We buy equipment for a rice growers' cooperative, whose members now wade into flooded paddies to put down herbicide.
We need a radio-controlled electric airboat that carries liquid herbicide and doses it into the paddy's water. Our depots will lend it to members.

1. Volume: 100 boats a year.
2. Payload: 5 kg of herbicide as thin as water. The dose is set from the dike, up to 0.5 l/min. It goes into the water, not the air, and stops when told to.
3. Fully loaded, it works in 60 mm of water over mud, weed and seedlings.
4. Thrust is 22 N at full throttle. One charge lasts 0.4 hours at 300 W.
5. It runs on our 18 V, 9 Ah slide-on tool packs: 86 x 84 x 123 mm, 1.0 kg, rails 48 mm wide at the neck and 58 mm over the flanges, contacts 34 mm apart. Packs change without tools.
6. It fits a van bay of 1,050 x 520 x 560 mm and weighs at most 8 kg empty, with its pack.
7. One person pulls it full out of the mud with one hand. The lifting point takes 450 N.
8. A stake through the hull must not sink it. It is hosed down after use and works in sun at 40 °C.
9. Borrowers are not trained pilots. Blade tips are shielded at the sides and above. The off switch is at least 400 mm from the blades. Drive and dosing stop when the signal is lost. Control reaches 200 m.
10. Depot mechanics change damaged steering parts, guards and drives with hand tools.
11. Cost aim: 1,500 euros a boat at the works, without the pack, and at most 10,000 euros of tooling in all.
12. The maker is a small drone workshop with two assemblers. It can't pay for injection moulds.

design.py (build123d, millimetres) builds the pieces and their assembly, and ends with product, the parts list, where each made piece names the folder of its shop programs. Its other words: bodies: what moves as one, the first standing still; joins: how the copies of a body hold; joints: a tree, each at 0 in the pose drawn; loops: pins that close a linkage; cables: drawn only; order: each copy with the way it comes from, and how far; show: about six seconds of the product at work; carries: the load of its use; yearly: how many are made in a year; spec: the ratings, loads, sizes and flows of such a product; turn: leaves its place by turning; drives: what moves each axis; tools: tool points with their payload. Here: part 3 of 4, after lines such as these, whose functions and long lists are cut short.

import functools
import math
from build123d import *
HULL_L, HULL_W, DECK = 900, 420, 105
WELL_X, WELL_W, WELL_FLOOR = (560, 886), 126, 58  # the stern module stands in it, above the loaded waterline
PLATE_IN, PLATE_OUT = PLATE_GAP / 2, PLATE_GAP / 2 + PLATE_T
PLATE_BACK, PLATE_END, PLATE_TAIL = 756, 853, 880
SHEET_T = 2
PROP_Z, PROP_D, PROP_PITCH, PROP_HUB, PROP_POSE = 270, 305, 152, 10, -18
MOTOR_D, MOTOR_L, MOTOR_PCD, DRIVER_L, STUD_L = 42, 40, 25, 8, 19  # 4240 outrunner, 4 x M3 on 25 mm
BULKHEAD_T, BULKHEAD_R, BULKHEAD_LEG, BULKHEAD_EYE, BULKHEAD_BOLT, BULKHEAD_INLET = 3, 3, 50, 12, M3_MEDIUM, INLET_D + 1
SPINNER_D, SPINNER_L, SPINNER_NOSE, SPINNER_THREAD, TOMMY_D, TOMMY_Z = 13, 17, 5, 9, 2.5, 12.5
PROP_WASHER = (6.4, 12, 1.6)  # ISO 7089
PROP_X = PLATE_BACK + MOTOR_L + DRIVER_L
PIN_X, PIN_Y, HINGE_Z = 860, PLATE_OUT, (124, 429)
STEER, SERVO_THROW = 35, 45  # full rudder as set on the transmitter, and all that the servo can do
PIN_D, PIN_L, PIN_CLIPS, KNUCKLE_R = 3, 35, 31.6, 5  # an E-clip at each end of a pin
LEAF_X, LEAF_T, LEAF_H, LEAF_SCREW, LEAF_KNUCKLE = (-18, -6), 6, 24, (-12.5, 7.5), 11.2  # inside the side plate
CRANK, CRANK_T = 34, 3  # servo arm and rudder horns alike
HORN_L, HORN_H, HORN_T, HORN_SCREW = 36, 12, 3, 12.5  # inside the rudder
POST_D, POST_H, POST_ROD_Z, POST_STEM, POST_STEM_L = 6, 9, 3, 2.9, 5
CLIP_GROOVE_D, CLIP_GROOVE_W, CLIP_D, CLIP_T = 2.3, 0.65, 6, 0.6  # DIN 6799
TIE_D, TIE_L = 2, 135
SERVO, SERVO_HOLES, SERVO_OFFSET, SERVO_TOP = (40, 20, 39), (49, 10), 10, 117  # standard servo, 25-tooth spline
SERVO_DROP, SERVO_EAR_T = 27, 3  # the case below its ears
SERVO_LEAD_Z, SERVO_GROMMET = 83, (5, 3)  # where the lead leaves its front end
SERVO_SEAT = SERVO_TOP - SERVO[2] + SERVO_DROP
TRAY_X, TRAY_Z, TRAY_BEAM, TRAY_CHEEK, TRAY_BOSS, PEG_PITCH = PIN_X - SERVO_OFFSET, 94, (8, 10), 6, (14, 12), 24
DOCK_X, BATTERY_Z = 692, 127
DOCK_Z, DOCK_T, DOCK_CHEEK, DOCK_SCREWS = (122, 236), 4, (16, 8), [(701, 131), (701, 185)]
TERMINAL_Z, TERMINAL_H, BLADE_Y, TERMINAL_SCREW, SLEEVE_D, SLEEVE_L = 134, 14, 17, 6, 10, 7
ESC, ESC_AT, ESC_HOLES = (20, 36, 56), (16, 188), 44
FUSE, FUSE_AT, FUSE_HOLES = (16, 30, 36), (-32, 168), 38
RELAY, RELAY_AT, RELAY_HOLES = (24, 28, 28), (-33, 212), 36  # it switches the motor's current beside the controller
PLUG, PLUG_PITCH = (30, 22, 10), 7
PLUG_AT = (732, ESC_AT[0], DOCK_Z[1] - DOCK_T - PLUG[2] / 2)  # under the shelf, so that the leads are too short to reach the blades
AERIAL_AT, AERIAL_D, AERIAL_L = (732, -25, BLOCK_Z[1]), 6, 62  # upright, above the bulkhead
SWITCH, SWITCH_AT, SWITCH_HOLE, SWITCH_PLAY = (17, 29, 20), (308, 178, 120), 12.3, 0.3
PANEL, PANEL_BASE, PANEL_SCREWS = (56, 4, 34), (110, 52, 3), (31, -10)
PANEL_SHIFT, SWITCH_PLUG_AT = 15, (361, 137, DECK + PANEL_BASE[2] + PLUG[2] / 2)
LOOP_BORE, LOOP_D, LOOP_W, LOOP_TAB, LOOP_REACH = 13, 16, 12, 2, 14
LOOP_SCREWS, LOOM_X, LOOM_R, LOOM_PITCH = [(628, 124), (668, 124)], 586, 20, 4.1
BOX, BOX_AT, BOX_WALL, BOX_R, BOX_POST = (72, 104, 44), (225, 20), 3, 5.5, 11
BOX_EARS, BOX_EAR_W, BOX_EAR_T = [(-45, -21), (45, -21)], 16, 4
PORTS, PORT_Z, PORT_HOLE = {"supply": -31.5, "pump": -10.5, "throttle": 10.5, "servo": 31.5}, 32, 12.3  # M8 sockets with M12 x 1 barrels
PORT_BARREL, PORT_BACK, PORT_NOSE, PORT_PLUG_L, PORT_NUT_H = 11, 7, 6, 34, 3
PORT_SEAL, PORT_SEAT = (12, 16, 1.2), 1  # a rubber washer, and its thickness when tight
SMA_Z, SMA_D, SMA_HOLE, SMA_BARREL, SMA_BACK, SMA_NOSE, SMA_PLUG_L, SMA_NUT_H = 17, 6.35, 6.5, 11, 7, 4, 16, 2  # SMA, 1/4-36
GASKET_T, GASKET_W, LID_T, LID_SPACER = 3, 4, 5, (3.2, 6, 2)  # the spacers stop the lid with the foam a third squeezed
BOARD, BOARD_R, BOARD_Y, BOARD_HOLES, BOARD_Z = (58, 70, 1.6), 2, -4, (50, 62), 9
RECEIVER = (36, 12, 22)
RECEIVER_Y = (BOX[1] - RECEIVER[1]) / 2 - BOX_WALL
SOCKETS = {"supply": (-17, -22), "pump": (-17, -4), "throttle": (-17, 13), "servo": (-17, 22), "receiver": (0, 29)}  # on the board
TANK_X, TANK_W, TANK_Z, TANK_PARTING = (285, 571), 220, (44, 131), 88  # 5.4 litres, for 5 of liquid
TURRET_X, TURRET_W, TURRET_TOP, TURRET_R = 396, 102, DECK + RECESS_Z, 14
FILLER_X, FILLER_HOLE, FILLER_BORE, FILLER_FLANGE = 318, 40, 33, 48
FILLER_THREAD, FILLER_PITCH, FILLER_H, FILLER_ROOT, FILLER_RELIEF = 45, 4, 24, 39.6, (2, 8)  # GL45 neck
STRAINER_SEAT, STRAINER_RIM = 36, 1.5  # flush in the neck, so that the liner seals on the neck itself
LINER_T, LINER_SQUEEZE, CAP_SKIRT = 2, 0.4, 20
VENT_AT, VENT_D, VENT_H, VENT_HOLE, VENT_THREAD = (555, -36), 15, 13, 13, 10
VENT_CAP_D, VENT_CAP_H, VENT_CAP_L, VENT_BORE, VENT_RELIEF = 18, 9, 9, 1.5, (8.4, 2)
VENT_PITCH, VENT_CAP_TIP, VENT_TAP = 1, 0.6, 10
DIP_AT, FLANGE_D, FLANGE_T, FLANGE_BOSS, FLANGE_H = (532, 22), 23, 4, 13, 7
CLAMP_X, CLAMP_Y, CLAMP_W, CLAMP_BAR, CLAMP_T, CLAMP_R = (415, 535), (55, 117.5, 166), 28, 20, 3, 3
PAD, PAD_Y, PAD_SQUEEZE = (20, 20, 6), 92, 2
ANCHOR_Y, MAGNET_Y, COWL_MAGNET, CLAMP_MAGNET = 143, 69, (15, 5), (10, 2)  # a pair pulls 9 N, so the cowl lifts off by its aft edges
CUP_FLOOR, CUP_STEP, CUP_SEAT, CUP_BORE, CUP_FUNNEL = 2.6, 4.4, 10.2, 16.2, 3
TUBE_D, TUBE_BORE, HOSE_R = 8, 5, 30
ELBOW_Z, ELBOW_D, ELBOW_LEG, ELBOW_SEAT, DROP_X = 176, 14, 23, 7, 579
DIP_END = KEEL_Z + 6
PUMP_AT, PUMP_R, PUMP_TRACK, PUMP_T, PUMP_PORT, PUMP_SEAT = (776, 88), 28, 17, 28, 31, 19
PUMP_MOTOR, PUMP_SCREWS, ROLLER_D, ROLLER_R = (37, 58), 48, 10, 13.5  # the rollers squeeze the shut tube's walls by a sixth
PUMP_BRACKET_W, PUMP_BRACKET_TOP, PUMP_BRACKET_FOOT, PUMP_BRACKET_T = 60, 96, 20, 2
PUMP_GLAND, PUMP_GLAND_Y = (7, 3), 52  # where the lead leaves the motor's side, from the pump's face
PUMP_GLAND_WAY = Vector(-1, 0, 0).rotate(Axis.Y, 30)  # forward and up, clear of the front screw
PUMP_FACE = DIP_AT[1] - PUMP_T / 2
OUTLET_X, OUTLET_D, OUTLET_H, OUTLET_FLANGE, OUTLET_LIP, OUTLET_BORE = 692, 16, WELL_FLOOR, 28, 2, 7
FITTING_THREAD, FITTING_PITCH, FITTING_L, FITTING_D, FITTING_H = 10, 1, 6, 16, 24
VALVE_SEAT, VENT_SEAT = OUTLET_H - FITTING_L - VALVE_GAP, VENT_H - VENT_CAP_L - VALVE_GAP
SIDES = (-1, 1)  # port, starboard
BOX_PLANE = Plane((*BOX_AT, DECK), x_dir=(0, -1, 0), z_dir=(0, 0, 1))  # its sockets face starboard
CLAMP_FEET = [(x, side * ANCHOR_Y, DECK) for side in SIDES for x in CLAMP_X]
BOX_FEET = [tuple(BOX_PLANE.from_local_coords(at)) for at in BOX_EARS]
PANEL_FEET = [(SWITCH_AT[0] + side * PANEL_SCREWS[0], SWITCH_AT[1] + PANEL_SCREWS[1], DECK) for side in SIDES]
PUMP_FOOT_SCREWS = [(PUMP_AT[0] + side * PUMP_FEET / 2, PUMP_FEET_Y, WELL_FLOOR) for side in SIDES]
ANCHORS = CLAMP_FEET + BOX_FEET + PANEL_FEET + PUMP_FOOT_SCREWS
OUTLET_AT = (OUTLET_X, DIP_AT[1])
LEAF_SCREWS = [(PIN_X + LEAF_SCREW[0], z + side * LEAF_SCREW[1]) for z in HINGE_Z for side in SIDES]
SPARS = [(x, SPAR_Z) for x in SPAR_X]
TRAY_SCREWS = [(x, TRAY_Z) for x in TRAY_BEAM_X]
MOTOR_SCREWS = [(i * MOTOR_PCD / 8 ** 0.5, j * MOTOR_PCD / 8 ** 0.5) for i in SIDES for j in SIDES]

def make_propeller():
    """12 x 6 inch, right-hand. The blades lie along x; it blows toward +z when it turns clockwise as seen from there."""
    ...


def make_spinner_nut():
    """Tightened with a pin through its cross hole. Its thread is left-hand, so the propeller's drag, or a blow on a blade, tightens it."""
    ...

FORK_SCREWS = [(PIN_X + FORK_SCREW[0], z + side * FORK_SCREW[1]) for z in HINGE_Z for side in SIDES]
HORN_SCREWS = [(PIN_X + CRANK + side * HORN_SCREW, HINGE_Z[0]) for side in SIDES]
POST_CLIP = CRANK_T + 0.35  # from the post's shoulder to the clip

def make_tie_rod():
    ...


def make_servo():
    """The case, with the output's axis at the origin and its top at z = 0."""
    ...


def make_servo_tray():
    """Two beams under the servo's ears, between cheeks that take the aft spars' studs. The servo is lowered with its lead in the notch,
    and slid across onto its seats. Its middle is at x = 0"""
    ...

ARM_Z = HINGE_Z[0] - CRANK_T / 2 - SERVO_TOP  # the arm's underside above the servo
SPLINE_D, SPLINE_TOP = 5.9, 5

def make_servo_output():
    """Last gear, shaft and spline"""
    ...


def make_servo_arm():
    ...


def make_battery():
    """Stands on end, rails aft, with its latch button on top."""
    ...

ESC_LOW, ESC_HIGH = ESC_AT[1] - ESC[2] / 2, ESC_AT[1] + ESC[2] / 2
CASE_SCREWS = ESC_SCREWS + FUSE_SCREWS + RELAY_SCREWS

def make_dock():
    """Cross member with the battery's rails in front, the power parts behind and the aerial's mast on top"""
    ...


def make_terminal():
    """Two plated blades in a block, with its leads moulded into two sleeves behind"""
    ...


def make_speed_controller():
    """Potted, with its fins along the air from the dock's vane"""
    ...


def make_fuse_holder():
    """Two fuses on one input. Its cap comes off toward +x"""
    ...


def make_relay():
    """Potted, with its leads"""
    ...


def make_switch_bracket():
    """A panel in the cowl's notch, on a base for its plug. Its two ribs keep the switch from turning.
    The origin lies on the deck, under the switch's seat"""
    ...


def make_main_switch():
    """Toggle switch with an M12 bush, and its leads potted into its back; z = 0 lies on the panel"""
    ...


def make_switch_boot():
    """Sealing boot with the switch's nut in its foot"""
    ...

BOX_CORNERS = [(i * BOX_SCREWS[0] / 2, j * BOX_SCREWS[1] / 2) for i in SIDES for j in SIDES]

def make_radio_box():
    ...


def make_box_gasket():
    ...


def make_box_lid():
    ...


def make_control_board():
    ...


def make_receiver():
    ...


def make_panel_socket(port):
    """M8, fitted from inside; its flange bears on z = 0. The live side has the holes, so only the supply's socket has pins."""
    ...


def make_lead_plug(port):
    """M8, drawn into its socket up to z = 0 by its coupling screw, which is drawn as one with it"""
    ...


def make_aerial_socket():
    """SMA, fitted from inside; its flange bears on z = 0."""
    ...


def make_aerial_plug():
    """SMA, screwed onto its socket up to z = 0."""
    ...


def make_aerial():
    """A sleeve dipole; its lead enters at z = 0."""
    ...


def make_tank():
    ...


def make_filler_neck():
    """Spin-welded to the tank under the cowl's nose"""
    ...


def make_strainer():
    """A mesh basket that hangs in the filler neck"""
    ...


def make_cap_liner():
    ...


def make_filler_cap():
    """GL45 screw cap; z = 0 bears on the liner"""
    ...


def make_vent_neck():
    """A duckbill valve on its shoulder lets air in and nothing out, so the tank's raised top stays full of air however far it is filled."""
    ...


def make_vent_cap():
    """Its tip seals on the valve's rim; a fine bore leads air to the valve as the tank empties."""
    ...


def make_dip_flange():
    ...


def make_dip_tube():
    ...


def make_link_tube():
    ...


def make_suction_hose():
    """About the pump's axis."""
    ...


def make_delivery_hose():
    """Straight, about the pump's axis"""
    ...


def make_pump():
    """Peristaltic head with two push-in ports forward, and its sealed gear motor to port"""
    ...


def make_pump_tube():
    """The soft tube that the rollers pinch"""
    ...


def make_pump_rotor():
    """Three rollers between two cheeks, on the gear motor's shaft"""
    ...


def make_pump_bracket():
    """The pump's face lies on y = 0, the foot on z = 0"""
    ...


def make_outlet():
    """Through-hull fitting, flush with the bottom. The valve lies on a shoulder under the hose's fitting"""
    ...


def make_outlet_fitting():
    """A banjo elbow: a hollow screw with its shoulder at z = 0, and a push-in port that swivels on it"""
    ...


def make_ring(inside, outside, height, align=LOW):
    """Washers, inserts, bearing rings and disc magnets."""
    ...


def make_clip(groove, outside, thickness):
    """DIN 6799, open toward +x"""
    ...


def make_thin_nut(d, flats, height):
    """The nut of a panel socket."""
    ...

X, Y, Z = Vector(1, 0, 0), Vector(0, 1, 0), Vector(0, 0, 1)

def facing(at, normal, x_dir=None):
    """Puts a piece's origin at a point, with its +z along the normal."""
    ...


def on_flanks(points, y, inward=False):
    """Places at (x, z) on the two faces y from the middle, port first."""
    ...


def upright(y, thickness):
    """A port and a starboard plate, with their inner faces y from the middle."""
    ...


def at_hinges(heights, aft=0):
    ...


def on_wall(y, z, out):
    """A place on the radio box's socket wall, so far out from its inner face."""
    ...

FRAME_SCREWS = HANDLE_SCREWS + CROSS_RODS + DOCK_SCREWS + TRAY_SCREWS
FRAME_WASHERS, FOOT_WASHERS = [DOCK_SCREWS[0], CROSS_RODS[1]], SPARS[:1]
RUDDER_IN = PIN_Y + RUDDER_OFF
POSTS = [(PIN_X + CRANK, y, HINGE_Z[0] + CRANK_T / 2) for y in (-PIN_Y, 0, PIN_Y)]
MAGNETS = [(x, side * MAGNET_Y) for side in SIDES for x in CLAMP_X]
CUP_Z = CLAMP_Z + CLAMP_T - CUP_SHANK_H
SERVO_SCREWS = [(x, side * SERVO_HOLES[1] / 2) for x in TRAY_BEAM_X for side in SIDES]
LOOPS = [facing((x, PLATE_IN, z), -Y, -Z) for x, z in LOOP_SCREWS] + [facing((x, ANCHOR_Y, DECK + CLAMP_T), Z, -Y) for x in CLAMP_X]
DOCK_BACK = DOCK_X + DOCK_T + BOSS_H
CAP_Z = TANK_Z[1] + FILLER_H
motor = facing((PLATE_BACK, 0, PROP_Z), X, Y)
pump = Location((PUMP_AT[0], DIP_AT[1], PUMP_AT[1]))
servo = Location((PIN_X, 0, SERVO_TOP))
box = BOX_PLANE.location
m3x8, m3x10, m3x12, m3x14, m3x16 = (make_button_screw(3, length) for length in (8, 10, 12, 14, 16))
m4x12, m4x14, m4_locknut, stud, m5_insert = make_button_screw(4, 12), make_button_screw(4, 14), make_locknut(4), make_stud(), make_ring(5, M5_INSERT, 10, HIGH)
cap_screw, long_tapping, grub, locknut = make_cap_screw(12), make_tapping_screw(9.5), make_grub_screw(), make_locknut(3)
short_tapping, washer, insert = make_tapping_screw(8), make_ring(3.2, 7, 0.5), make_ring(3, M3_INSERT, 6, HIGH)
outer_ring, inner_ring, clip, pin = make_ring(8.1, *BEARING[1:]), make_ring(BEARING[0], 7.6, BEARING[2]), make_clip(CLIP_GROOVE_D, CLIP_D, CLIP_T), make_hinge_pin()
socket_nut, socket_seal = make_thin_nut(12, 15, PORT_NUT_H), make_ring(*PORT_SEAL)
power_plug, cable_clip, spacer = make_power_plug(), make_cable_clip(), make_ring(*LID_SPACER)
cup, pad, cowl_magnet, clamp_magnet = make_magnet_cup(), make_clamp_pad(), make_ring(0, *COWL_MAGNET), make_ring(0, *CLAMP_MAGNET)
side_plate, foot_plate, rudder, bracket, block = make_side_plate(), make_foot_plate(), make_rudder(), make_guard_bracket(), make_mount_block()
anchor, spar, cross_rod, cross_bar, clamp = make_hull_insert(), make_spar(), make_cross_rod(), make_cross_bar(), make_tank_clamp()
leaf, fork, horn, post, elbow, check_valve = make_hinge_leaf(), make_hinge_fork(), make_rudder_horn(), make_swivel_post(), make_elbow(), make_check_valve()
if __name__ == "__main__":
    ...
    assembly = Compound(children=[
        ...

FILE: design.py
        motor * Pos(Z=-0.7) * make_clip(4, 9, 0.7),  # Shaft clip-1
        *[facing((PLATE_BACK - BULKHEAD_T, y, PROP_Z + z), -X) * m3x8 for y, z in MOTOR_SCREWS],  # Motor screw
        facing((PROP_X, 0, PROP_Z), X, Z) * Rot(Z=PROP_POSE) * make_propeller(),  # Propeller-1
        facing((PROP_X + PROP_HUB, 0, PROP_Z), X) * make_ring(*PROP_WASHER),  # Propeller washer-1
        facing((PROP_X + PROP_HUB + PROP_WASHER[2], 0, PROP_Z), X, Y) * make_spinner_nut(),  # Spinner nut-1
        *[place * rudder for place in upright(RUDDER_IN, SHEET_T)],  # Rudder
        *[place * leaf for place in at_hinges(HINGE_Z)],  # Hinge leaf
        *[place * m3x14 for place in on_flanks(LEAF_SCREWS, PLATE_OUT)],  # Leaf screw
        *[place * locknut for place in on_flanks(LEAF_SCREWS, PLATE_IN - LEAF_T, inward=True)],  # Leaf nut
        *[place * fork for place in at_hinges(HINGE_Z)],  # Hinge fork
        *[place * insert for place in on_flanks(FORK_SCREWS, RUDDER_IN)],  # Fork insert
        *[place * m3x8 for place in on_flanks(FORK_SCREWS, RUDDER_IN + SHEET_T)],  # Fork screw
        *[place * pin for place in at_hinges(HINGE_Z)],  # Hinge pin
        *[place * facing(Z * end * PIN_CLIPS / 2, Z * end, -X) * clip for place in at_hinges(HINGE_Z) for end in SIDES],  # Pin clip
        *[place * horn for place in at_hinges(HINGE_Z[:1], CRANK)],  # Rudder horn
        *[place * m3x10 for place in on_flanks(HORN_SCREWS, RUDDER_IN + SHEET_T)],  # Horn screw
        *[place * locknut for place in on_flanks(HORN_SCREWS, RUDDER_IN - HORN_T, inward=True)],  # Horn nut
        Location((TRAY_X, 0, 0)) * make_servo_tray(),  # Servo tray-1
        *[place * insert for place in on_flanks(TRAY_SCREWS, PLATE_IN) + [Location((x, y, SERVO_SEAT)) for x, y in SERVO_SCREWS]],  # Tray insert
        *[place * m5_insert for place in on_flanks(SPARS[2:], PLATE_IN)],  # Stud insert
        servo * make_servo(),  # Servo-1
        servo * make_servo_output(),  # Servo output-1
        servo * make_servo_arm(),  # Servo arm-1
        servo * Pos(Z=ARM_Z + CRANK_T) * m3x8,  # Arm screw-1
        *[Location((x, y, SERVO_SEAT + SERVO_EAR_T)) * m3x10 for x, y in SERVO_SCREWS],  # Servo screw
        *[Location(at) * post for at in POSTS],  # Swivel post
        *[Location(at) * Pos(Z=-POST_CLIP - CLIP_T) * Rot(Z=180) * clip for at in POSTS],  # Post clip

        *[Location(at) * Pos(Z=POST_ROD_Z + TIE_D / 2 + 4) * grub for at in POSTS],  # Grub screw
        facing(Vector(POSTS[1]) + Z * POST_ROD_Z, Y) * make_tie_rod(),  # Tie rod-1
        Location((DOCK_X, 0, 0)) * make_dock(),  # Dock-1
        *[place * insert for place in on_flanks(DOCK_SCREWS, PLATE_IN)],  # Dock insert
        Location((DOCK_X, 0, BATTERY_Z)) * make_battery(),  # Battery-1
        Location((DOCK_X, 0, TERMINAL_Z)) * make_terminal(),  # Terminal-1
        *[facing((DOCK_X + DOCK_T, side * TERMINAL_SCREW, TERMINAL_Z), X) * m3x10 for side in SIDES],  # Terminal screw
        Location((DOCK_BACK, *ESC_AT)) * make_speed_controller(),  # Speed controller-1
        Location((DOCK_BACK, *FUSE_AT)) * make_fuse_holder(),  # Fuse holder-1
        Location((DOCK_BACK, *RELAY_AT)) * make_relay(),  # Relay-1
        *[facing((DOCK_BACK + 2, y, z), X) * long_tapping for y, z in CASE_SCREWS],  # Case screw
        Location(PLUG_AT) * power_plug,  # Motor plug-1
        Location(AERIAL_AT) * make_aerial(),  # Aerial-1
        *[place * cable_clip for place in LOOPS],  # Cable clip
        *[facing((x, PLATE_OUT, z), Y) * m4x12 for x, z in LOOP_SCREWS],  # Clip screw
        *[facing((x, PLATE_IN - LOOP_TAB, z), -Y) * m4_locknut for x, z in LOOP_SCREWS],  # Clip nut
        Location((*SWITCH_AT[:2], DECK)) * make_switch_bracket(),  # Switch bracket-1
        *[Location(at) * Pos(Z=PANEL_BASE[2]) * m4x14 for at in PANEL_FEET],  # Panel screw
        facing(SWITCH_AT, Y, Z) * make_main_switch(),  # Main switch-1
        facing(SWITCH_AT + Y * PANEL[1], Y, Z) * make_switch_boot(),  # Switch boot-1
        Location(SWITCH_PLUG_AT, (180, 0, 0)) * power_plug,  # Switch plug-1
        box * make_radio_box(),  # Radio box-1
        *[box * Pos(x, y, BOX[2]) * insert for x, y in BOX_CORNERS],  # Box insert
        *[Location(at) * Pos(Z=BOX_EAR_T) * m4x14 for at in BOX_FEET],  # Box screw
        on_wall(PORTS["supply"], PORT_Z, -PORT_SEAT) * make_panel_socket("supply"),  # Supply socket-1
        on_wall(PORTS["pump"], PORT_Z, -PORT_SEAT) * make_panel_socket("pump"),  # Pump socket-1
        on_wall(PORTS["throttle"], PORT_Z, -PORT_SEAT) * make_panel_socket("throttle"),  # Throttle socket-1
        on_wall(PORTS["servo"], PORT_Z, -PORT_SEAT) * make_panel_socket("servo"),  # Servo socket-1
        *[on_wall(y, PORT_Z, -PORT_SEAL[2]) * socket_seal for y in PORTS.values()],  # Socket seal
        *[on_wall(y, PORT_Z, BOX_WALL) * socket_nut for y in PORTS.values()],  # Socket nut
        on_wall(PORTS["supply"], PORT_Z, PORT_BARREL - PORT_SEAT) * make_lead_plug("supply"),  # Supply plug-1
        on_wall(PORTS["pump"], PORT_Z, PORT_BARREL - PORT_SEAT) * make_lead_plug("pump"),  # Pump plug-1
        on_wall(PORTS["throttle"], PORT_Z, PORT_BARREL - PORT_SEAT) * make_lead_plug("throttle"),  # Throttle plug-1
        on_wall(PORTS["servo"], PORT_Z, PORT_BARREL - PORT_SEAT) * make_lead_plug("servo"),  # Servo plug-1
        on_wall(0, SMA_Z, 0) * make_aerial_socket(),  # Aerial socket-1
        on_wall(0, SMA_Z, BOX_WALL) * make_thin_nut(SMA_D, 8, SMA_NUT_H),  # Aerial nut-1
        on_wall(0, SMA_Z, SMA_BARREL) * make_aerial_plug(),  # Aerial plug-1
        box * Pos(0, BOARD_Y, BOARD_Z) * make_control_board(),  # Control board-1
        *[box * Pos(i * BOARD_HOLES[0] / 2, BOARD_Y + j * BOARD_HOLES[1] / 2, BOARD_Z + BOARD[2]) * short_tapping for i in SIDES for j in SIDES],  # Board screw
        box * Pos(0, RECEIVER_Y, BOX_WALL) * make_receiver(),  # Receiver-1
        box * Pos(Z=BOX[2]) * make_box_gasket(),  # Box gasket-1
        *[box * Pos(x, y, BOX[2]) * spacer for x, y in BOX_CORNERS],  # Lid spacer
        box * Pos(Z=BOX[2] + LID_SPACER[2]) * make_box_lid(),  # Box lid-1
        *[box * Pos(x, y, BOX[2] + LID_SPACER[2] + LID_T) * m3x12 for x, y in BOX_CORNERS],  # Lid screw
        Location() * make_tank(),  # Tank-1
        *[facing((sum(CLAMP_X) / 2, side * ANCHOR_Y, DECK), Z, Y * -side) * clamp for side in SIDES],  # Tank clamp
        *[Location((x, side * PAD_Y, TANK_Z[1])) * pad for side in SIDES for x in CLAMP_X],  # Clamp pad
        *[Location((x, y, z + CLAMP_T + LOOP_TAB * (y > 0))) * m4x14 for x, y, z in CLAMP_FEET],  # Clamp screw
        *[Location((x, y, CUP_Z)) * cup for x, y in MAGNETS],  # Magnet cup
        *[Location((x, y, CUP_Z + CUP_FLOOR)) * clamp_magnet for x, y in MAGNETS],  # Clamp magnet
        Location((FILLER_X, 0, TANK_Z[1])) * make_filler_neck(),  # Filler neck-1
        Location((FILLER_X, 0, CAP_Z - STRAINER_RIM)) * make_strainer(),  # Strainer-1
        Location((FILLER_X, 0, CAP_Z)) * make_cap_liner(),  # Cap liner-1
        Location((FILLER_X, 0, CAP_Z + LINER_T - LINER_SQUEEZE)) * make_filler_cap(),  # Filler cap-1
        Location((*VENT_AT, TURRET_TOP)) * make_vent_neck(),  # Vent neck-1
        Location((*VENT_AT, TURRET_TOP + VENT_H)) * make_vent_cap(),  # Vent cap-1
        Location((*DIP_AT, TURRET_TOP)) * make_dip_flange(),  # Dip flange-1
        Location((*DIP_AT, DIP_END)) * make_dip_tube(),  # Dip tube-1
        Location((*DIP_AT, ELBOW_Z)) * elbow,  # Elbow-1
        Location((DROP_X, DIP_AT[1], ELBOW_Z), (0, 0, 180)) * elbow,  # Elbow-2
        facing((DIP_AT[0] + ELBOW_SEAT, DIP_AT[1], ELBOW_Z), X) * make_link_tube(),  # Link tube-1
        pump * make_suction_hose(),  # Suction hose-1
        pump * make_pump(),  # Pump-1
        pump * make_pump_rotor(),  # Pump rotor-1
        pump * make_pump_tube(),  # Pump tube-1
        pump * make_delivery_hose(),  # Delivery hose-1
        Location((PUMP_AT[0], PUMP_FACE, WELL_FLOOR)) * make_pump_bracket(),  # Pump bracket-1
        *[facing((PUMP_AT[0] + side * PUMP_SCREWS / 2, PUMP_FACE - PUMP_BRACKET_T, PUMP_AT[1]), -Y) * m3x8 for side in SIDES],  # Pump screw
        *[Location(at) * Pos(Z=PUMP_BRACKET_T) * m4x14 for at in PUMP_FOOT_SCREWS],  # Pump foot screw
        Location((*OUTLET_AT, 0)) * make_outlet(),  # Outlet-1
        Location((*OUTLET_AT, VALVE_SEAT)) * check_valve,  # Check valve-1
        Location((*VENT_AT, TURRET_TOP + VENT_SEAT)) * check_valve,  # Check valve-2
        Location((*OUTLET_AT, OUTLET_H)) * make_outlet_fitting(),  # Outlet fitting-1
    ])


def made(folder, material, finish, **more):
    return {"folder": folder, "material": material, "finish": finish, **more}


def bought(name, finish, material, grams, **more):
    return {"bought": name, "finish": finish, "material": material, "grams": grams, **more}


def standard(size, finish, *names):
    return {name: {"bought": size, "finish": finish} for name in names}


def thread(d, pitch, start, end, male=False, **more):
    return {"male": male, "d": d, "pitch": pitch, "from": list(start), "to": list(end), **more}


def copies(name, *numbers):
    return [f"{name}-{n}" for n in numbers]


def all_of(name, count, first=1):
    return copies(name, *range(first, first + count))


def rudder_body(n):
    """Rudder n with its forks, pins and horn."""
    return [
        f"Rudder-{n}", f"Rudder horn-{n}",
        *(copy for name in ("Hinge fork", "Hinge pin", "Horn screw", "Horn nut") for copy in all_of(name, 2, 2 * n - 1)),
        *(copy for name in ("Fork insert", "Fork screw", "Pin clip") for copy in all_of(name, 4, 4 * n - 3)),
    ]


def put(names, way=None, travel=30):
    return {"put": [names] if isinstance(names, str) else names, **({"from": list(way), "travel": travel} if way else {})}


def each_side(name, count, way=1, travel=20):
    """Two steps for count copies a side: from outboard, or with way -1 from inboard."""
    return [put(all_of(name, count), Y * -way, travel), put(all_of(name, count, count + 1), Y * way, travel)]


def group(name, *steps):
    return {"group": name, "steps": list(steps)}


SCREW_PLACES = {"Frame": (FRAME_SCREWS, FRAME_WASHERS), "Foot": (SPARS, FOOT_WASHERS)}


def copy_at(name, places, point, side):
    return f"{name}-{places.index(point) + 1 + len(places) * (side > 0)}"


def washered_screws(kind):
    """A group for each screw that has a washer, so that no washer lies loose."""
    screws, washers = SCREW_PLACES[kind]
    pairs = [(copy_at(f"{kind} screw", screws, at, side), copy_at(f"{kind} washer", washers, at, side), side) for at in washers for side in SIDES]
    return [group(screw, put(screw), put(washer, Y * -side, 20)) for screw, washer, side in pairs]


def screw_on(kind, points, side):
    """A step for each screw at these points of one side."""
    screws, washers = SCREW_PLACES[kind]
    return [put("@" * (at in washers) + copy_at(f"{kind} screw", screws, at, side), Y * side, 20) for at in points]


def rudder_group(n, side):
    forks, inserts, pair = all_of("Hinge fork", 2, 2 * n - 1), all_of("Fork insert", 4, 4 * n - 3), lambda name: all_of(name, 2, 2 * n - 1)
    return [
        *(group(fork, put(fork), put(inserts[2 * k:2 * k + 2], Y * side, 10)) for k, fork in enumerate(forks)),
        group(
            f"rudder {n}", put(f"Rudder-{n}"), *(put("@" + fork, Y * -side) for fork in forks), put(all_of("Fork screw", 4, 4 * n - 3), Y * side, 15),
            put(f"Rudder horn-{n}", Y * -side), put(pair("Horn screw"), Y * side, 15), put(pair("Horn nut"), Y * -side, 15),
        ),
    ]


def lead(d, colour, *points):
    """A cable on the frame through (x, y, z, direction) points."""
    return {"d": d, "finish": f"{colour} rubber", "through": [["frame", list(point[:3]), list(Vector(point[3]).normalized())] for point in points]}


def ribbon(d, colours, across, *points):
    """Cores side by side, as in a servo lead."""
    shifts = [across * d * (k - (len(colours) - 1) / 2) for k in range(len(colours))]
    return [lead(d, colour, *((*(Vector(point[:3]) + shift), point[3]) for point in points)) for colour, shift in zip(colours, shifts)]


def in_box(*points):
    """The same points, given about the radio box."""
    return [(*BOX_PLANE.from_local_coords(point[:3]), Vector(point[3]).rotate(Axis.Z, -90)) for point in points]


def socket(name):
    return SOCKETS[name][0], BOARD_Y + SOCKETS[name][1], BOARD_Z + BOARD[2], Z


def pigtail(name, d, *colours):
    """From a socket on the board to the back of its panel socket."""
    back = BOX_WALL + PORT_SEAT + PORT_BACK - BOX[0] / 2
    return ribbon(d, colours, X, *in_box(socket(name), (SOCKETS[name][0], PORTS[name], PORT_Z - 8, Z), (back, PORTS[name], PORT_Z, -X)))


def into_plug(name, shift=0):
    """Where a lead enters its plug on the radio box."""
    return in_box((BOX_WALL + PORT_SEAT - PORT_BARREL - PORT_PLUG_L - BOX[0] / 2, PORTS[name] + shift, PORT_Z, X))[0]


def plug_pin(at, k, end):
    return Vector(at) + (end * PLUG[0] / 2, PLUG_PITCH * k, 0)


def motor_lead(k):
    """Where a phase enters the motor's base, low on the starboard side."""
    out = (-Z).rotate(Axis.X, 28 + 14 * k)
    return *(Vector(PLATE_BACK + 3, 0, PROP_Z) + out * MOTOR_D / 2), -out


def in_loom(k, signal=False):
    """The way of lead k from the stern module to the foredeck, where the signals run on past the switch. Lead 0 lies in the middle."""
    inner, outer, low, high = PLATE_IN - LOOP_D / 2, ANCHOR_Y - LOOP_REACH, LOOP_SCREWS[0][1] - LOOP_REACH, DECK + CLAMP_T + LOOP_D / 2
    way = [
        (LOOP_SCREWS[1][0] + LOOP_W, inner, low, -X), (LOOM_X + LOOM_R, inner, low, -X), (LOOM_X, inner + LOOM_R, (low + high) / 2, Y),
        (LOOM_X, outer - LOOM_R, high, Y), (LOOM_X - LOOM_R, outer, high, -X), (CLAMP_X[0] - LOOP_W / 2, outer, high, -X),
        *[(x, outer - 7, high - 4, -X) for x in (380, 300) if signal],
    ]
    out = (X * LOOM_PITCH * (k > 0)).rotate(Axis.Z, 60 * (k - 1))
    return [(*(Vector(at) + ahead.cross(Z) * out.X + Z * out.Y), ahead) for *at, ahead in way]


LEAD_X, SLEEVE_X = DOCK_BACK + 12, DOCK_X + SLEEVE_L  # the power leads stand in one plane behind the dock
FUSE_LOW, FUSE_HIGH, RELAY_LOW = FUSE_AT[1] - FUSE[2] / 2, FUSE_AT[1] + FUSE[2] / 2, RELAY_AT[1] - RELAY[2] / 2
RELAY_SIDE, SWITCH_BACK = RELAY_AT[0] + RELAY[1] / 2, SWITCH_AT[1] - SWITCH[2]
PUMP_LEAD_AT = Vector(PUMP_AT[0], PUMP_FACE - PUMP_GLAND_Y, PUMP_AT[1]) + PUMP_GLAND_WAY * (PUMP_MOTOR[0] / 2 + PUMP_GLAND[1])
PHASES = ((-1, "red"), (0, "yellow"), (1, "black"))

CARBON, BLACK, WHITE, STEEL = "#34302b plastic", "#1a1a1a plastic", "#f2f2f4 plastic", "stainless steel"
DARK_STEEL, BLACK_METAL, DARK_PLATE = "#4a4744 stainless steel", "#1c1c1c anodised aluminium", "#34302b anodised aluminium"
MOTOR = "brushless outrunner motor 4240, 600 rpm/V, 18 V 500 W, clockwise, with left-hand M6 propeller stud"
BEARING_NAME = "ball bearing 695-2RS, 5 x 13 x 4, stainless"
SERVO_NAME = "waterproof standard servo 6 V 2 N m, metal gears 300:1"
PUMP_NAME = "peristaltic pump 0.6 l/min with brushless gear motor 18 V 15 W, waterproof IP67, with built-in driver and stall cut-out"
PORT_KINDS = {"supply": "four poles, A-coded, 4 A", "pump": "five poles, B-coded, 3 A", "throttle": "six poles, A-coded, 1.5 A", "servo": "three poles, A-coded, 4 A"}
SMA_PITCH = 25.4 / 36

product = {
    "name": "Herbicide airboat",
    "yearly": 100,
    "pieces": {
        # Hull, grip and gasket are three different closed-cell foams: rigid bead foam, NBR sponge and EPDM sponge.
        "Hull": made("hull", "foam", "#3b3a36 foam"),
        "Hull bottom": made("hull_bottom", "foam", "#3b3a36 foam"),
        "Hull insert": made("hull_insert", "PA6", BLACK),
        "Spar": made("spar", "aluminium 6061-T6", "anodised aluminium"),
        "Cowl": made("cowl", "ASA", WHITE),
        "Side plate": made("side_plate", "aluminium 7075-T6", DARK_PLATE),
        "Foot plate": made("foot_plate", "aluminium 7075-T6", DARK_PLATE),
        "Rudder": made("rudder", "phenolic laminate", CARBON),
        "Cross bar": made("cross_bar", "aluminium 6061-T6", "anodised aluminium"),
        "Cross rod": made("cross_rod", "aluminium 6061-T6", "#e8501e anodised aluminium"),
        "Handle bar": made("handle_bar", "aluminium 6061-T6", "#e8501e anodised aluminium"),
        "Grip": made("grip", "foam", "#222222 foam"),
        "Guard": made("guard", "PC", "#ff8c00 clear plastic"),
        "Guard bracket": made("guard_bracket", "stainless steel 304", STEEL),
        "Mount block": made("mount_block", "PA12", BLACK),
        "Bulkhead": made("bulkhead", "aluminium 5052-H32", BLACK_METAL),
        "Spinner nut": made("spinner_nut", "aluminium 6061-T6", "#e0301e anodised aluminium", threads=[thread(6, 1, (0, 0, 0), (0, 0, SPINNER_THREAD), left=True)]),
        "Hinge leaf": made("hinge_leaf", "PA12", BLACK),
        "Hinge fork": made("hinge_fork", "PA12", BLACK),
        "Hinge pin": made("hinge_pin", "stainless steel 303", STEEL),
        "Rudder horn": made("rudder_horn", "PA12", BLACK),
        "Swivel post": made("swivel_post", "stainless steel 303", STEEL),
        "Tie rod": made("tie_rod", "stainless steel 304", STEEL),
        "Servo tray": made("servo_tray", "PA12", BLACK),
        "Dock": made("dock", "PA12", BLACK),
        "Switch bracket": made("switch_bracket", "PA12", BLACK),
        "Radio box": made("radio_box", "PA12", "#1a1a1a paint"),
        "Box gasket": made("box_gasket", "foam", "#222222 foam"),
        "Box lid": made("box_lid", "PC", "clear"),
        "Control board": made("control_board", "FR4", "green"),
        "Tank": made("tank", "HDPE", WHITE),
        "Tank clamp": made("tank_clamp", "aluminium 5052-H32", "aluminium"),
        "Magnet cup": made("magnet_cup", "PVC", "grey plastic"),
        "Filler neck": made("filler_neck", "HDPE", WHITE, threads=[thread(FILLER_THREAD, FILLER_PITCH, (0, 0, FILLER_H), (0, 0, FILLER_RELIEF[1]), True)]),
        "Vent neck": made("vent_neck", "HDPE", WHITE, threads=[thread(VENT_THREAD, VENT_PITCH, (0, 0, VENT_H), (0, 0, VENT_H - VENT_TAP))]),
        "Vent cap": made("vent_cap", "HDPE", WHITE, threads=[thread(VENT_THREAD, VENT_PITCH, (0, 0, -VENT_RELIEF[1]), (0, 0, -VENT_CAP_L), True)]),
        "Dip flange": made("dip_flange", "HDPE", "#2a2a2a plastic"),
        "Pump bracket": made("pump_bracket", "aluminium 5052-H32", "aluminium"),
        "Outlet": made("outlet", "aluminium 6061-T6", BLACK_METAL, threads=[thread(FITTING_THREAD, FITTING_PITCH, (0, 0, OUTLET_H), (0, 0, OUTLET_H - FITTING_L - 0.5))]),
        "Motor stator": bought(MOTOR, "copper", "steel", 85, threads=[thread(3, 0.5, (x, y, 0), (x, y, 5)) for x, y in MOTOR_SCREWS]),
        "Motor rotor": bought(MOTOR, BLACK_METAL, "steel", 65, threads=[thread(6, 1, (0, 0, MOTOR_L + DRIVER_L + STUD_L), (0, 0, MOTOR_L + DRIVER_L + 4), True, left=True)]),
        "Bearing outer ring": bought(BEARING_NAME, STEEL, "stainless steel 420", 1.6),
        "Bearing inner ring": bought(BEARING_NAME, STEEL, "stainless steel 420", 0.8),
        "Propeller": bought("two-blade propeller 12 x 6 inch, right-hand", "#a8a090 plastic", "PA6-GF30", 28),
        "Servo": bought(SERVO_NAME, "#2f6fe0 plastic", "PA6-GF30", 55),
        "Servo output": bought(SERVO_NAME, STEEL, "steel", 6, threads=[thread(3, 0.5, (0, 0, SPLINE_TOP), (0, 0, SPLINE_TOP - 6.5))]),
        "Servo arm": bought("servo arm 25T, 34 mm", BLACK_METAL, "aluminium", 4),
        "Battery": bought("slide-on tool battery 18 V 9 Ah, lithium-ion, with protection board and thermistor", "#202020 plastic", "PC-ABS", 1000),
        "Terminal": bought("terminal block for 18 V slide-on batteries, 50 A, with moulded-in leads", BLACK, "PBT-GF30 V0", 14, threads=[thread(3, 0.5, (0, side * TERMINAL_SCREW, 0), (-8, side * TERMINAL_SCREW, 0)) for side in SIDES]),
        "Speed controller": bought("waterproof brushless speed controller 60 A, 25 V, with safe start and low-voltage cut-off", BLACK_METAL, "aluminium", 85),
        "Fuse holder": bought("sealed two-way blade fuse holder with 40 A and 5 A fuses", BLACK, "PA6", 40),
        "Relay": bought("sealed power relay 70 A, normally open, 18 V 2 W coil with suppressor diode, IP67, with potted leads", BLACK, "PBT-GF30 V0", 45),
        "Main switch": bought("sealed toggle switch 24 V 15 A, IP67, with potted leads", BLACK, "PA6", 32, threads=[thread(12, 0.75, (0, 0, 11), (0, 0, 0), True)]),
        "Switch boot": bought("toggle switch boot with M12 nut", "black rubber", "brass", 4, threads=[thread(12, 0.75, (0, 0, 0), (0, 0, 4))]),
        "Motor plug": bought("waterproof three-pole plug and socket, 60 A, IP67", BLACK, "PA6", 14),
        "Switch plug": bought("waterproof three-pole plug and socket, 10 A, IP67", BLACK, "PA6", 14),
        "Cable clip": bought("rubber-lined P-clip 13 mm for M4", "black rubber", "stainless steel 304", 5),
        "Clamp pad": bought("self-adhesive EPDM sponge pad 20 x 20 x 6", "#222222 foam", "foam", 0.4),
        "Lid spacer": bought("spacer 3.2 x 6 x 2", BLACK, "PA6", 0.1),
        **{
            f"{port.capitalize()} socket": bought(
                f"M8 panel socket with leads, {kind}, IP67", "nickel", "brass", 9,
                threads=[thread(12, 1, (0, 0, PORT_BARREL), (0, 0, 0), True), thread(8, 1, (0, 0, PORT_BARREL), (0, 0, PORT_BARREL - PORT_NOSE - 1))],
            )
            for port, kind in PORT_KINDS.items()
        },
        "Socket seal": bought("sealing washer 12 x 16 x 1.2", "black rubber", "rubber EPDM", 0.2),
        "Socket nut": bought("thin nut M12 x 1 for panel sockets", "nickel", "brass", 2, threads=[thread(12, 1, (0, 0, 0), (0, 0, PORT_NUT_H))]),
        **{
            f"{port.capitalize()} plug": bought(f"M8 cable plug, {kind}, IP67", BLACK, "PA6", 8, threads=[thread(8, 1, (0, 0, -PORT_NOSE), (0, 0, 0), True)])
            for port, kind in PORT_KINDS.items()
        },
        "Aerial socket": bought("SMA bulkhead socket with O-ring and coaxial pigtail, IP67", "brass", "brass", 4, threads=[thread(SMA_D, SMA_PITCH, (0, 0, SMA_BARREL), (0, 0, 0), True)]),
        "Aerial nut": bought("thin nut 1/4-36 for SMA sockets", "brass", "brass", 0.4, threads=[thread(SMA_D, SMA_PITCH, (0, 0, 0), (0, 0, SMA_NUT_H))]),
        "Aerial plug": bought("SMA crimp plug, sealed", "brass", "brass", 3, threads=[thread(SMA_D, SMA_PITCH, (0, 0, -SMA_NOSE), (0, 0, 0))]),
        "Receiver": bought("six-channel 2.4 GHz diversity receiver, 6 V, with failsafe, one built-in aerial and a socket for a second", BLACK, "ABS", 10),
        "Aerial": bought("2.4 GHz dipole aerial with coaxial lead", BLACK, "ABS", 6),
        "Pump": bought(PUMP_NAME, BLACK, "PA6", 240, threads=[thread(3, 0.5, (side * PUMP_SCREWS / 2, -PUMP_T / 2, 0), (side * PUMP_SCREWS / 2, 6.5 - PUMP_T / 2, 0)) for side in SIDES]),
        "Pump rotor": bought(PUMP_NAME, BLACK, "acetal (POM)", 14),
        "Pump tube": bought(PUMP_NAME, "#e8dcb0 rubber", "TPE", 3, tube=TUBE_D),
        "Elbow": bought("push-in union elbow for 8 mm tube", "#2a2a2a plastic", "PBT-GF30", 9),
        "Dip tube": bought("polyethylene tube 8 x 5, 131 long", WHITE, "HDPE", 4),
        "Link tube": bought("polyethylene tube 8 x 5, 33 long", BLACK, "HDPE", 1),
        "Suction hose": bought("polyurethane hose 8 x 5, 230 long", BLACK, "TPU", 8),
        "Delivery hose": bought("polyurethane hose 8 x 5, 58 long", BLACK, "TPU", 2),
        "Outlet fitting": bought("push-in banjo elbow M10 x 1 for 8 mm tube, with O-rings and hexagon socket", "nickel", "brass", 22, threads=[thread(FITTING_THREAD, FITTING_PITCH, (0, 0, 0), (0, 0, -FITTING_L), True)]),
        "Check valve": bought("duckbill check valve with 8.8 mm flange", "black rubber", "rubber FKM", 1),
        "Strainer": bought("filler strainer basket 32 mm", WHITE, "PP", 5),
        "Cap liner": bought("GL45 cap liner", "black rubber", "rubber FKM", 4),
        "Filler cap": bought("GL45 screw cap", WHITE, "PP", 12, threads=[thread(FILLER_THREAD, FILLER_PITCH, (0, 0, -CAP_SKIRT), (0, 0, -2))]),
        # Screws are A2 stainless. Unless noted as dry, those that go into metal, and the spinner nut, are set with medium threadlocker, which has no join
        **standard("ISO7380 M3x8", STEEL, "Fork screw", "Pump screw", "Motor screw", "Arm screw"),
        **standard("ISO7380 M3x8", DARK_STEEL, "Block screw"),
        **standard("ISO7380 M3x10", DARK_STEEL, "Frame screw"),
        **standard("ISO7380 M3x16", DARK_STEEL, "Foot screw"),
        **standard("ISO7380 M3x10", STEEL, "Bracket screw", "Guard screw", "Horn screw", "Servo screw", "Terminal screw"),
        **standard("ISO7380 M3x12", STEEL, "Lid screw"),  # these and the guard screws bear on polycarbonate, so they go in dry, at 0.15 N m
        **standard("ISO7380 M3x14", STEEL, "Leaf screw"),
        **standard("ISO7380 M4x12", STEEL, "Clip screw"),
        **standard("ISO7380 M4x14", STEEL, "Clamp screw", "Box screw", "Panel screw", "Pump foot screw"),
        **standard("ROD M5x20", STEEL, "Spar stud"),
        **standard("ISO4762 M3x12", STEEL, "Bulkhead screw"),
        **standard("TAPPING 2.9x9.5", STEEL, "Case screw"),
        **standard("TAPPING 2.9x8", STEEL, "Board screw"),
        **standard("ISO4026 M3x4", STEEL, "Grub screw"),
        **standard("ISO10511 M3", STEEL, "Bracket nut", "Guard nut", "Bulkhead nut", "Leaf nut", "Horn nut"),
        **standard("ISO10511 M4", STEEL, "Clip nut"),
        **standard("ISO7089 M3", STEEL, "Frame washer", "Foot washer"),
        **standard("ISO7089 M6", STEEL, "Propeller washer"),
        **standard("INSERT M3x6", "brass", "Block insert", "Fork insert", "Dock insert", "Box insert", "Tray insert"),
        **standard("INSERT M5x10", "brass", "Stud insert"),
        **standard("MAGNET 10x2", "nickel", "Clamp magnet"),
        **standard("MAGNET 15x5", "nickel", "Cowl magnet"),
        **standard("DIN6799 4", STEEL, "Shaft clip"),
        **standard("DIN6799 2.3", STEEL, "Post clip", "Pin clip"),
    },
    "bodies": {
        "frame": ["Hull-1"],
        "propeller": ["Motor rotor-1", *all_of("Bearing inner ring", 2), "Shaft clip-1", "Propeller-1", "Propeller washer-1", "Spinner nut-1"],
        "servo arm": ["Servo output-1", "Servo arm-1", "Arm screw-1"],
        "link": ["Tie rod-1", *all_of("Swivel post", 3), *all_of("Post clip", 3), *all_of("Grub screw", 3)],
        "port rudder": rudder_body(1),
        "starboard rudder": rudder_body(2),
        "pump rotor": ["Pump rotor-1"],
    },
    "joins": [
        *([copy, "Hull-1", "glue"] for copy in ["Hull bottom-1", *all_of("Hull insert", len(ANCHORS)), "Outlet-1"]), ["Outlet-1", "Hull bottom-1", "glue"],
        *([f"Cowl magnet-{n}", "Cowl-1", "glue"] for n in range(1, 5)),
        *([f"{name}-{n}", f"Tank clamp-{(n + 1) // 2}", "glue"] for name in ("Magnet cup", "Clamp pad") for n in range(1, 5)),
        *([f"Clamp magnet-{n}", f"Magnet cup-{n}", "glue"] for n in range(1, 5)),
        *([f"Cowl magnet-{n}", f"Clamp magnet-{n}", "magnet"] for n in range(1, 5)),
        # The knurled inserts are melted in with a hot tip, not pressed cold
        *([f"Fork insert-{n}", f"Hinge fork-{(n + 1) // 2}", "press"] for n in range(1, 9)),
        *([f"Block insert-{n}", f"Mount block-{(n + 1) // 2}", "press"] for n in range(1, 5)),
        *([copy, "Dock-1", "press"] for copy in all_of("Dock insert", 4)),
        *([copy, "Radio box-1", "press"] for copy in all_of("Box insert", 4)),
        *([copy, "Servo tray-1", "press"] for copy in all_of("Tray insert", 8) + all_of("Stud insert", 2)),
        *([copy, "Motor stator-1", "press"] for copy in all_of("Bearing outer ring", 2)),
        *([copy, "Motor rotor-1", "press"] for copy in all_of("Bearing inner ring", 2)),
        # Polyethylene to polyethylene: the necks and the flange are spin-welded, the dip tube with hot air
        *([copy, "Tank-1", "weld"] for copy in ("Filler neck-1", "Vent neck-1", "Dip flange-1")), ["Dip tube-1", "Dip flange-1", "weld"],
        ["Grip-1", "Handle bar-1", "glue"],
        ["Battery-1", "Dock-1", "snap"],  # the pack's own sprung latch, which its button lets go, is drawn as one with the pack
        ["Aerial-1", "Dock-1", "glue"],
        # Adhesive foam tape holds these three, and of each plug only one half
        ["Receiver-1", "Radio box-1", "glue"], ["Motor plug-1", "Dock-1", "glue"], ["Switch plug-1", "Switch bracket-1", "glue"],
        # Each tube is pushed through an O-ring and held by a toothed collet, which lets go when its ring is pressed
        ["Dip tube-1", "Elbow-1", "press"], ["Link tube-1", "Elbow-1", "press"], ["Link tube-1", "Elbow-2", "press"],
        ["Suction hose-1", "Elbow-2", "press"], ["Suction hose-1", "Pump-1", "press"],
        ["Delivery hose-1", "Pump-1", "press"], ["Delivery hose-1", "Outlet fitting-1", "press"],
    ],
    "joints": [
        {"name": "propeller", "type": "hinge", "on": "frame", "moves": "propeller", "at": [PLATE_BACK, 0, PROP_Z], "axis": [-1, 0, 0]},
        {"name": "steer", "type": "hinge", "on": "frame", "moves": "servo arm", "at": [PIN_X, 0, SERVO_TOP], "axis": [0, 0, 1], "range": [-SERVO_THROW, SERVO_THROW]},
        {"name": "swivel", "type": "hinge", "on": "servo arm", "moves": "link", "at": POSTS[1], "axis": [0, 0, 1]},
        {"name": "port rudder", "type": "hinge", "on": "frame", "moves": "port rudder", "at": [PIN_X, -PIN_Y, HINGE_Z[0]], "axis": [0, 0, 1]},
        {"name": "starboard rudder", "type": "hinge", "on": "frame", "moves": "starboard rudder", "at": [PIN_X, PIN_Y, HINGE_Z[0]], "axis": [0, 0, 1]},
        {"name": "pump", "type": "hinge", "on": "frame", "moves": "pump rotor", "at": [PUMP_AT[0], DIP_AT[1], PUMP_AT[1]], "axis": [0, 1, 0]},
    ],
    "loops": [
        {"between": ["link", "port rudder"], "at": POSTS[0], "axis": [0, 0, 1]},
        {"between": ["link", "starboard rudder"], "at": POSTS[2], "axis": [0, 0, 1]},
    ],
    "drives": [
        {"joint": "propeller", "by": ["Motor stator-1", "Motor rotor-1"], "rated": 0.45, "peak": 0.6, "speed": 54000},
        {"joint": "steer", "by": ["Servo-1", "Servo output-1"], "rated": 0.7, "peak": 2, "speed": 300},  # full rudder at full thrust asks 0.5
        {"joint": "pump", "by": ["Pump-1", "Pump rotor-1"], "rated": 0.25, "peak": 0.5, "speed": 2400},
    ],
    "tools": [{"on": "Tank-1", "at": [sum(TANK_X) / 2, 0, TANK_PARTING], "payload_kg": 5}],
    "carries": [{"on": ["Tank-1"], "newtons": 50}],

    # 18 V, 40 A: battery, terminal, 40 A fuse, relay, 60 A speed controller, motor plug, propeller motor (28 A, 38 A peak). All of it is
    # on the dock: 0.2 m of silicone wire AWG 12 to the controller and back, and AWG 14 for the phases.
    # 18 V, 5 A: the holder's second fuse, then AWG 18 through the loom and the switch plug to the main switch, and from there to the
    # control board (3.5 A peak) and back to the relay's coil (0.1 A). The board feeds the pump (1 A, 2 A peak) through a resettable
    # fuse that holds 3 A, and 2.1 A at 60 C. The pump's own driver takes a servo pulse and cuts out when it stalls.
    # 6 V, 3 A: the board's converter feeds the servo (2 A stalled, with its own potentiometer) and the receiver.
    # The receiver's pulses pass through the board to servo, speed controller and pump; nothing on the board needs a program.
    # On signal loss the receiver sets throttle and dose to zero. The controller arms only at zero throttle, and stops under 15 V.
    # The main switch cuts every drive: servo and pump itself, the propeller by the relay. There are no brakes, encoders or fans.
    # M8 plugs: supply four poles and pump five, both with 18 V and ground on two each; throttle six, of which two are used; servo three.
    # Plugs on the board: supply JST VH; the others JST XH, throttle with two poles, servo three, pump four and receiver five.
    # Leads of units that have no plug between them meet in sealed crimp splices. These, the loom's ties and the plugs on the board
    # are not drawn, and the leads of pump, throttle and servo have their cores in one jacket
    "cables": [
        lead(4, "red", (SLEEVE_X, -BLADE_Y, TERMINAL_Z, X), (LEAD_X, FUSE_AT[0] + 10, FUSE_LOW, Z)),
        lead(4, "red", (LEAD_X, RELAY_AT[0], FUSE_HIGH, Z), (LEAD_X, RELAY_AT[0], RELAY_LOW, Z)),
        lead(4, "red", (LEAD_X, RELAY_SIDE, RELAY_LOW + 6, Y), (LEAD_X, -6, 191, -Z), (LEAD_X, -6, 157, -Z), (LEAD_X, 7, 144, Y), (LEAD_X, 20, ESC_LOW, Z)),
        lead(4, "black", (SLEEVE_X, BLADE_Y, TERMINAL_Z + 2, X), (LEAD_X, 28, ESC_LOW, Z)),
        *(lead(3.5, colour, (LEAD_X - 8, ESC_AT[0] + PLUG_PITCH * k, ESC_HIGH, Z), (*plug_pin(PLUG_AT, k, -1), X)) for k, colour in PHASES),
        *(lead(3.5, colour, (*plug_pin(PLUG_AT, k, 1), X), (PLATE_BACK + 3, ESC_AT[0] + PLUG_PITCH * k - 2, 240, (0, -0.25 - 0.1 * k, 1)), motor_lead(k)) for k, colour in PHASES),
        lead(2.4, "red", (LEAD_X, FUSE_AT[0] - 6, FUSE_LOW, -Z), (732, -8, 122, Y), (732, 34, 118, (0, 1, -0.2)), (710, 56, 110, -X), *in_loom(1), (*plug_pin(SWITCH_PLUG_AT, 1, 1), -X)),
        lead(2.4, "red", (*plug_pin(SWITCH_PLUG_AT, 1, -1), -X), (327, 144, 117, (-1, 0, 0.3)), (SWITCH_AT[0] + 5, SWITCH_BACK, SWITCH_AT[2], Y)),
        lead(2.4, "red", (SWITCH_AT[0] - 10, SWITCH_BACK, SWITCH_AT[2], -Y), (275, 142, 124, -X), into_plug("supply", -1.2)),
        lead(2.4, "orange", (SWITCH_AT[0] - 5, SWITCH_BACK, SWITCH_AT[2], -Y), (*plug_pin(SWITCH_PLUG_AT, 0, -1), X)),
        lead(
            2.4, "orange", (LEAD_X + 9, RELAY_SIDE, RELAY_AT[1], Y), (729, -10, 200, -Z), (729, -10, 150, -Z), (727, 14, 128, Y), (720, 42, 124, (-0.5, 1, -0.4)),
            (696, 54, 114, -X), *in_loom(2), (*plug_pin(SWITCH_PLUG_AT, 0, 1), -X),
        ),
        lead(2.4, "black", (LEAD_X + 9, RELAY_SIDE, RELAY_LOW + 6, Y), (725, -10, 194, -Z), (725, -10, 150, -Z), (716, 8, 134, (-0.5, 1, 0)), (SLEEVE_X, BLADE_Y - 3, TERMINAL_Z - 1, -X)),
        lead(2.4, "black", (SLEEVE_X, BLADE_Y + 1, TERMINAL_Z - 2, X), (722, 36, 119, (0, 1, -0.7)), (700, 55, 106.5, -X), *in_loom(6), (*plug_pin(SWITCH_PLUG_AT, -1, 1), -X)),
        lead(2.4, "black", (*plug_pin(SWITCH_PLUG_AT, -1, -1), -X), (300, 127, 111, -X), (250, 127, 112, -X), into_plug("supply", 1.2)),
        lead(
            3.5, "black", (*PUMP_LEAD_AT, PUMP_GLAND_WAY), (730, -14, 96, (0, 1, -0.3)), (730, 26, 90, Y),
            (708, 48, 101, (-1, 0.4, 0.5)), *in_loom(0, True), (250, 122, 116, -X), into_plug("pump"),
        ),
        lead(3, "grey", (705, 31, ESC_LOW, -Z), (708, 42, 132, (0, 0.4, -1)), (692, 50, 114, -X), *in_loom(3, True), (270, 120, 120, (-1, 0, 0.3)), into_plug("throttle")),
        lead(
            3.5, "black", (TRAY_X - SERVO[0] / 2 - SERVO_GROMMET[1], 0, SERVO_LEAD_Z, -X), (812, 22, 72, (0, 1, -0.5)), (788, 48, 61, -X), (730, 50, 75, (-1, 0, 0.8)),
            *in_loom(5, True), (276, 118, 110, (-1, -0.2, 0.3)), into_plug("servo"),
        ),
        lead(
            3, "black", (*AERIAL_AT, -Z), (*AERIAL_AT[:2], 230, -Z), (730, -52, 190, -Z), (714, -50, 138, -Z), (712, -20, 114, Y), (712, 28, 114, Y), (692, 47, 110, -X),
            *in_loom(4, True), (262, 102, 107, (-1, -0.3, 0)), *in_box((BOX_WALL - SMA_BARREL - SMA_PLUG_L - BOX[0] / 2, 0, SMA_Z, X)),
        ),
        *pigtail("supply", 1.6, "red", "black"), *pigtail("pump", 1.3, "red", "black", "white"),
        *pigtail("throttle", 1.3, "black", "white"), *pigtail("servo", 1.3, "black", "red", "white"),
        *ribbon(1.3, ("red", "black", "white", "yellow", "blue"), Y, *in_box(socket("receiver"), (0, 25, 27, Z), (-4, 34, 37, Y), (-7, RECEIVER_Y, 27, -Z), (-7, RECEIVER_Y, 19, -Z))),
        lead(1.3, "black", *in_box((15, RECEIVER_Y, BOX_WALL + RECEIVER[2], Z), (15, 30, 36, -Y), (0, 0, 20, (-1, 0, -0.3)), (BOX_WALL + SMA_BACK - BOX[0] / 2, 0, SMA_Z, -X))),
    ],
    # The box is wired and shut on the bench. The loom is laid into its clips before they are screwed down, and is plugged in last
    "order": [
        *(group(f"socket {n}", put(f"{port.capitalize()} socket-1"), put(f"Socket seal-{n}", Y, 15)) for n, port in enumerate(PORTS, 1)),
        group(
            "radio box", put("Radio box-1"), put(all_of("Box insert", 4), Z, 10), put("Control board-1", Z, 50), put(all_of("Board screw", 4), Z, 50),
            put("Receiver-1", Z, 55), put("Aerial socket-1", -Y, 12), put("Aerial nut-1", Y, 10),
            *(put(f"@socket {n}", -Y, 12) for n in range(1, 5)), put(all_of("Socket nut", 4), Y, 10),
            put("Box gasket-1", Z), put(all_of("Lid spacer", 4), Z), put("Box lid-1", Z), put(all_of("Lid screw", 4), Z, 15),
        ),
        group("switch", put("Switch bracket-1"), put("Main switch-1", -Y), put("Switch boot-1", Y), put("Switch plug-1", Z)),
        group("pump", put("Pump bracket-1"), put(["Pump-1", "Pump rotor-1", "Pump tube-1"], Z, 50), put(all_of("Pump screw", 2), -Y, 70)),
        # The shaft is pressed through the aft bearing while a sleeve, put in through the open base, backs its inner ring. The front bearing
        # follows under a ram that bears on both rings. The motor comes assembled: these steps are its maker's
        group(
            "motor", put("Motor stator-1"), put(["Bearing outer ring-2", "Bearing inner ring-2"], X, 10), put("Motor rotor-1", X, 45),
            put(["Bearing outer ring-1", "Bearing inner ring-1"], -X, 10), put("Shaft clip-1", -Y),
        ),
        *(group(f"block {n}", put(f"Mount block-{n}"), put(all_of("Block insert", 2, 2 * n - 1), Y * side, 10)) for n, side in enumerate(SIDES, 1)),
        group(
            "drive", put("Bulkhead-1"), put("@motor", X), put(all_of("Motor screw", 4), -X, 60),
            put("@block 1", -Y), put("@block 2", Y), *each_side("Bulkhead screw", 2), *each_side("Bulkhead nut", 2, -1, 10),
        ),
        group(
            "dock", put("Dock-1"), *each_side("Dock insert", 2), put("Terminal-1", -X), put(all_of("Terminal screw", 2), X, 45),
            put(["Speed controller-1", "Fuse holder-1", "Relay-1"], X, 45), put(all_of("Case screw", len(CASE_SCREWS)), X, 45),
            put("Motor plug-1", X), put("Aerial-1", Z, 15),
        ),
        group("tray", put("Servo tray-1"), *each_side("Tray insert", 2), put(all_of("Tray insert", 4, 5), Z, 10), *each_side("Stud insert", 1)),
        group("handle", put("Handle bar-1"), put("Grip-1", Y, 125)),
        *rudder_group(1, -1), *rudder_group(2, 1),
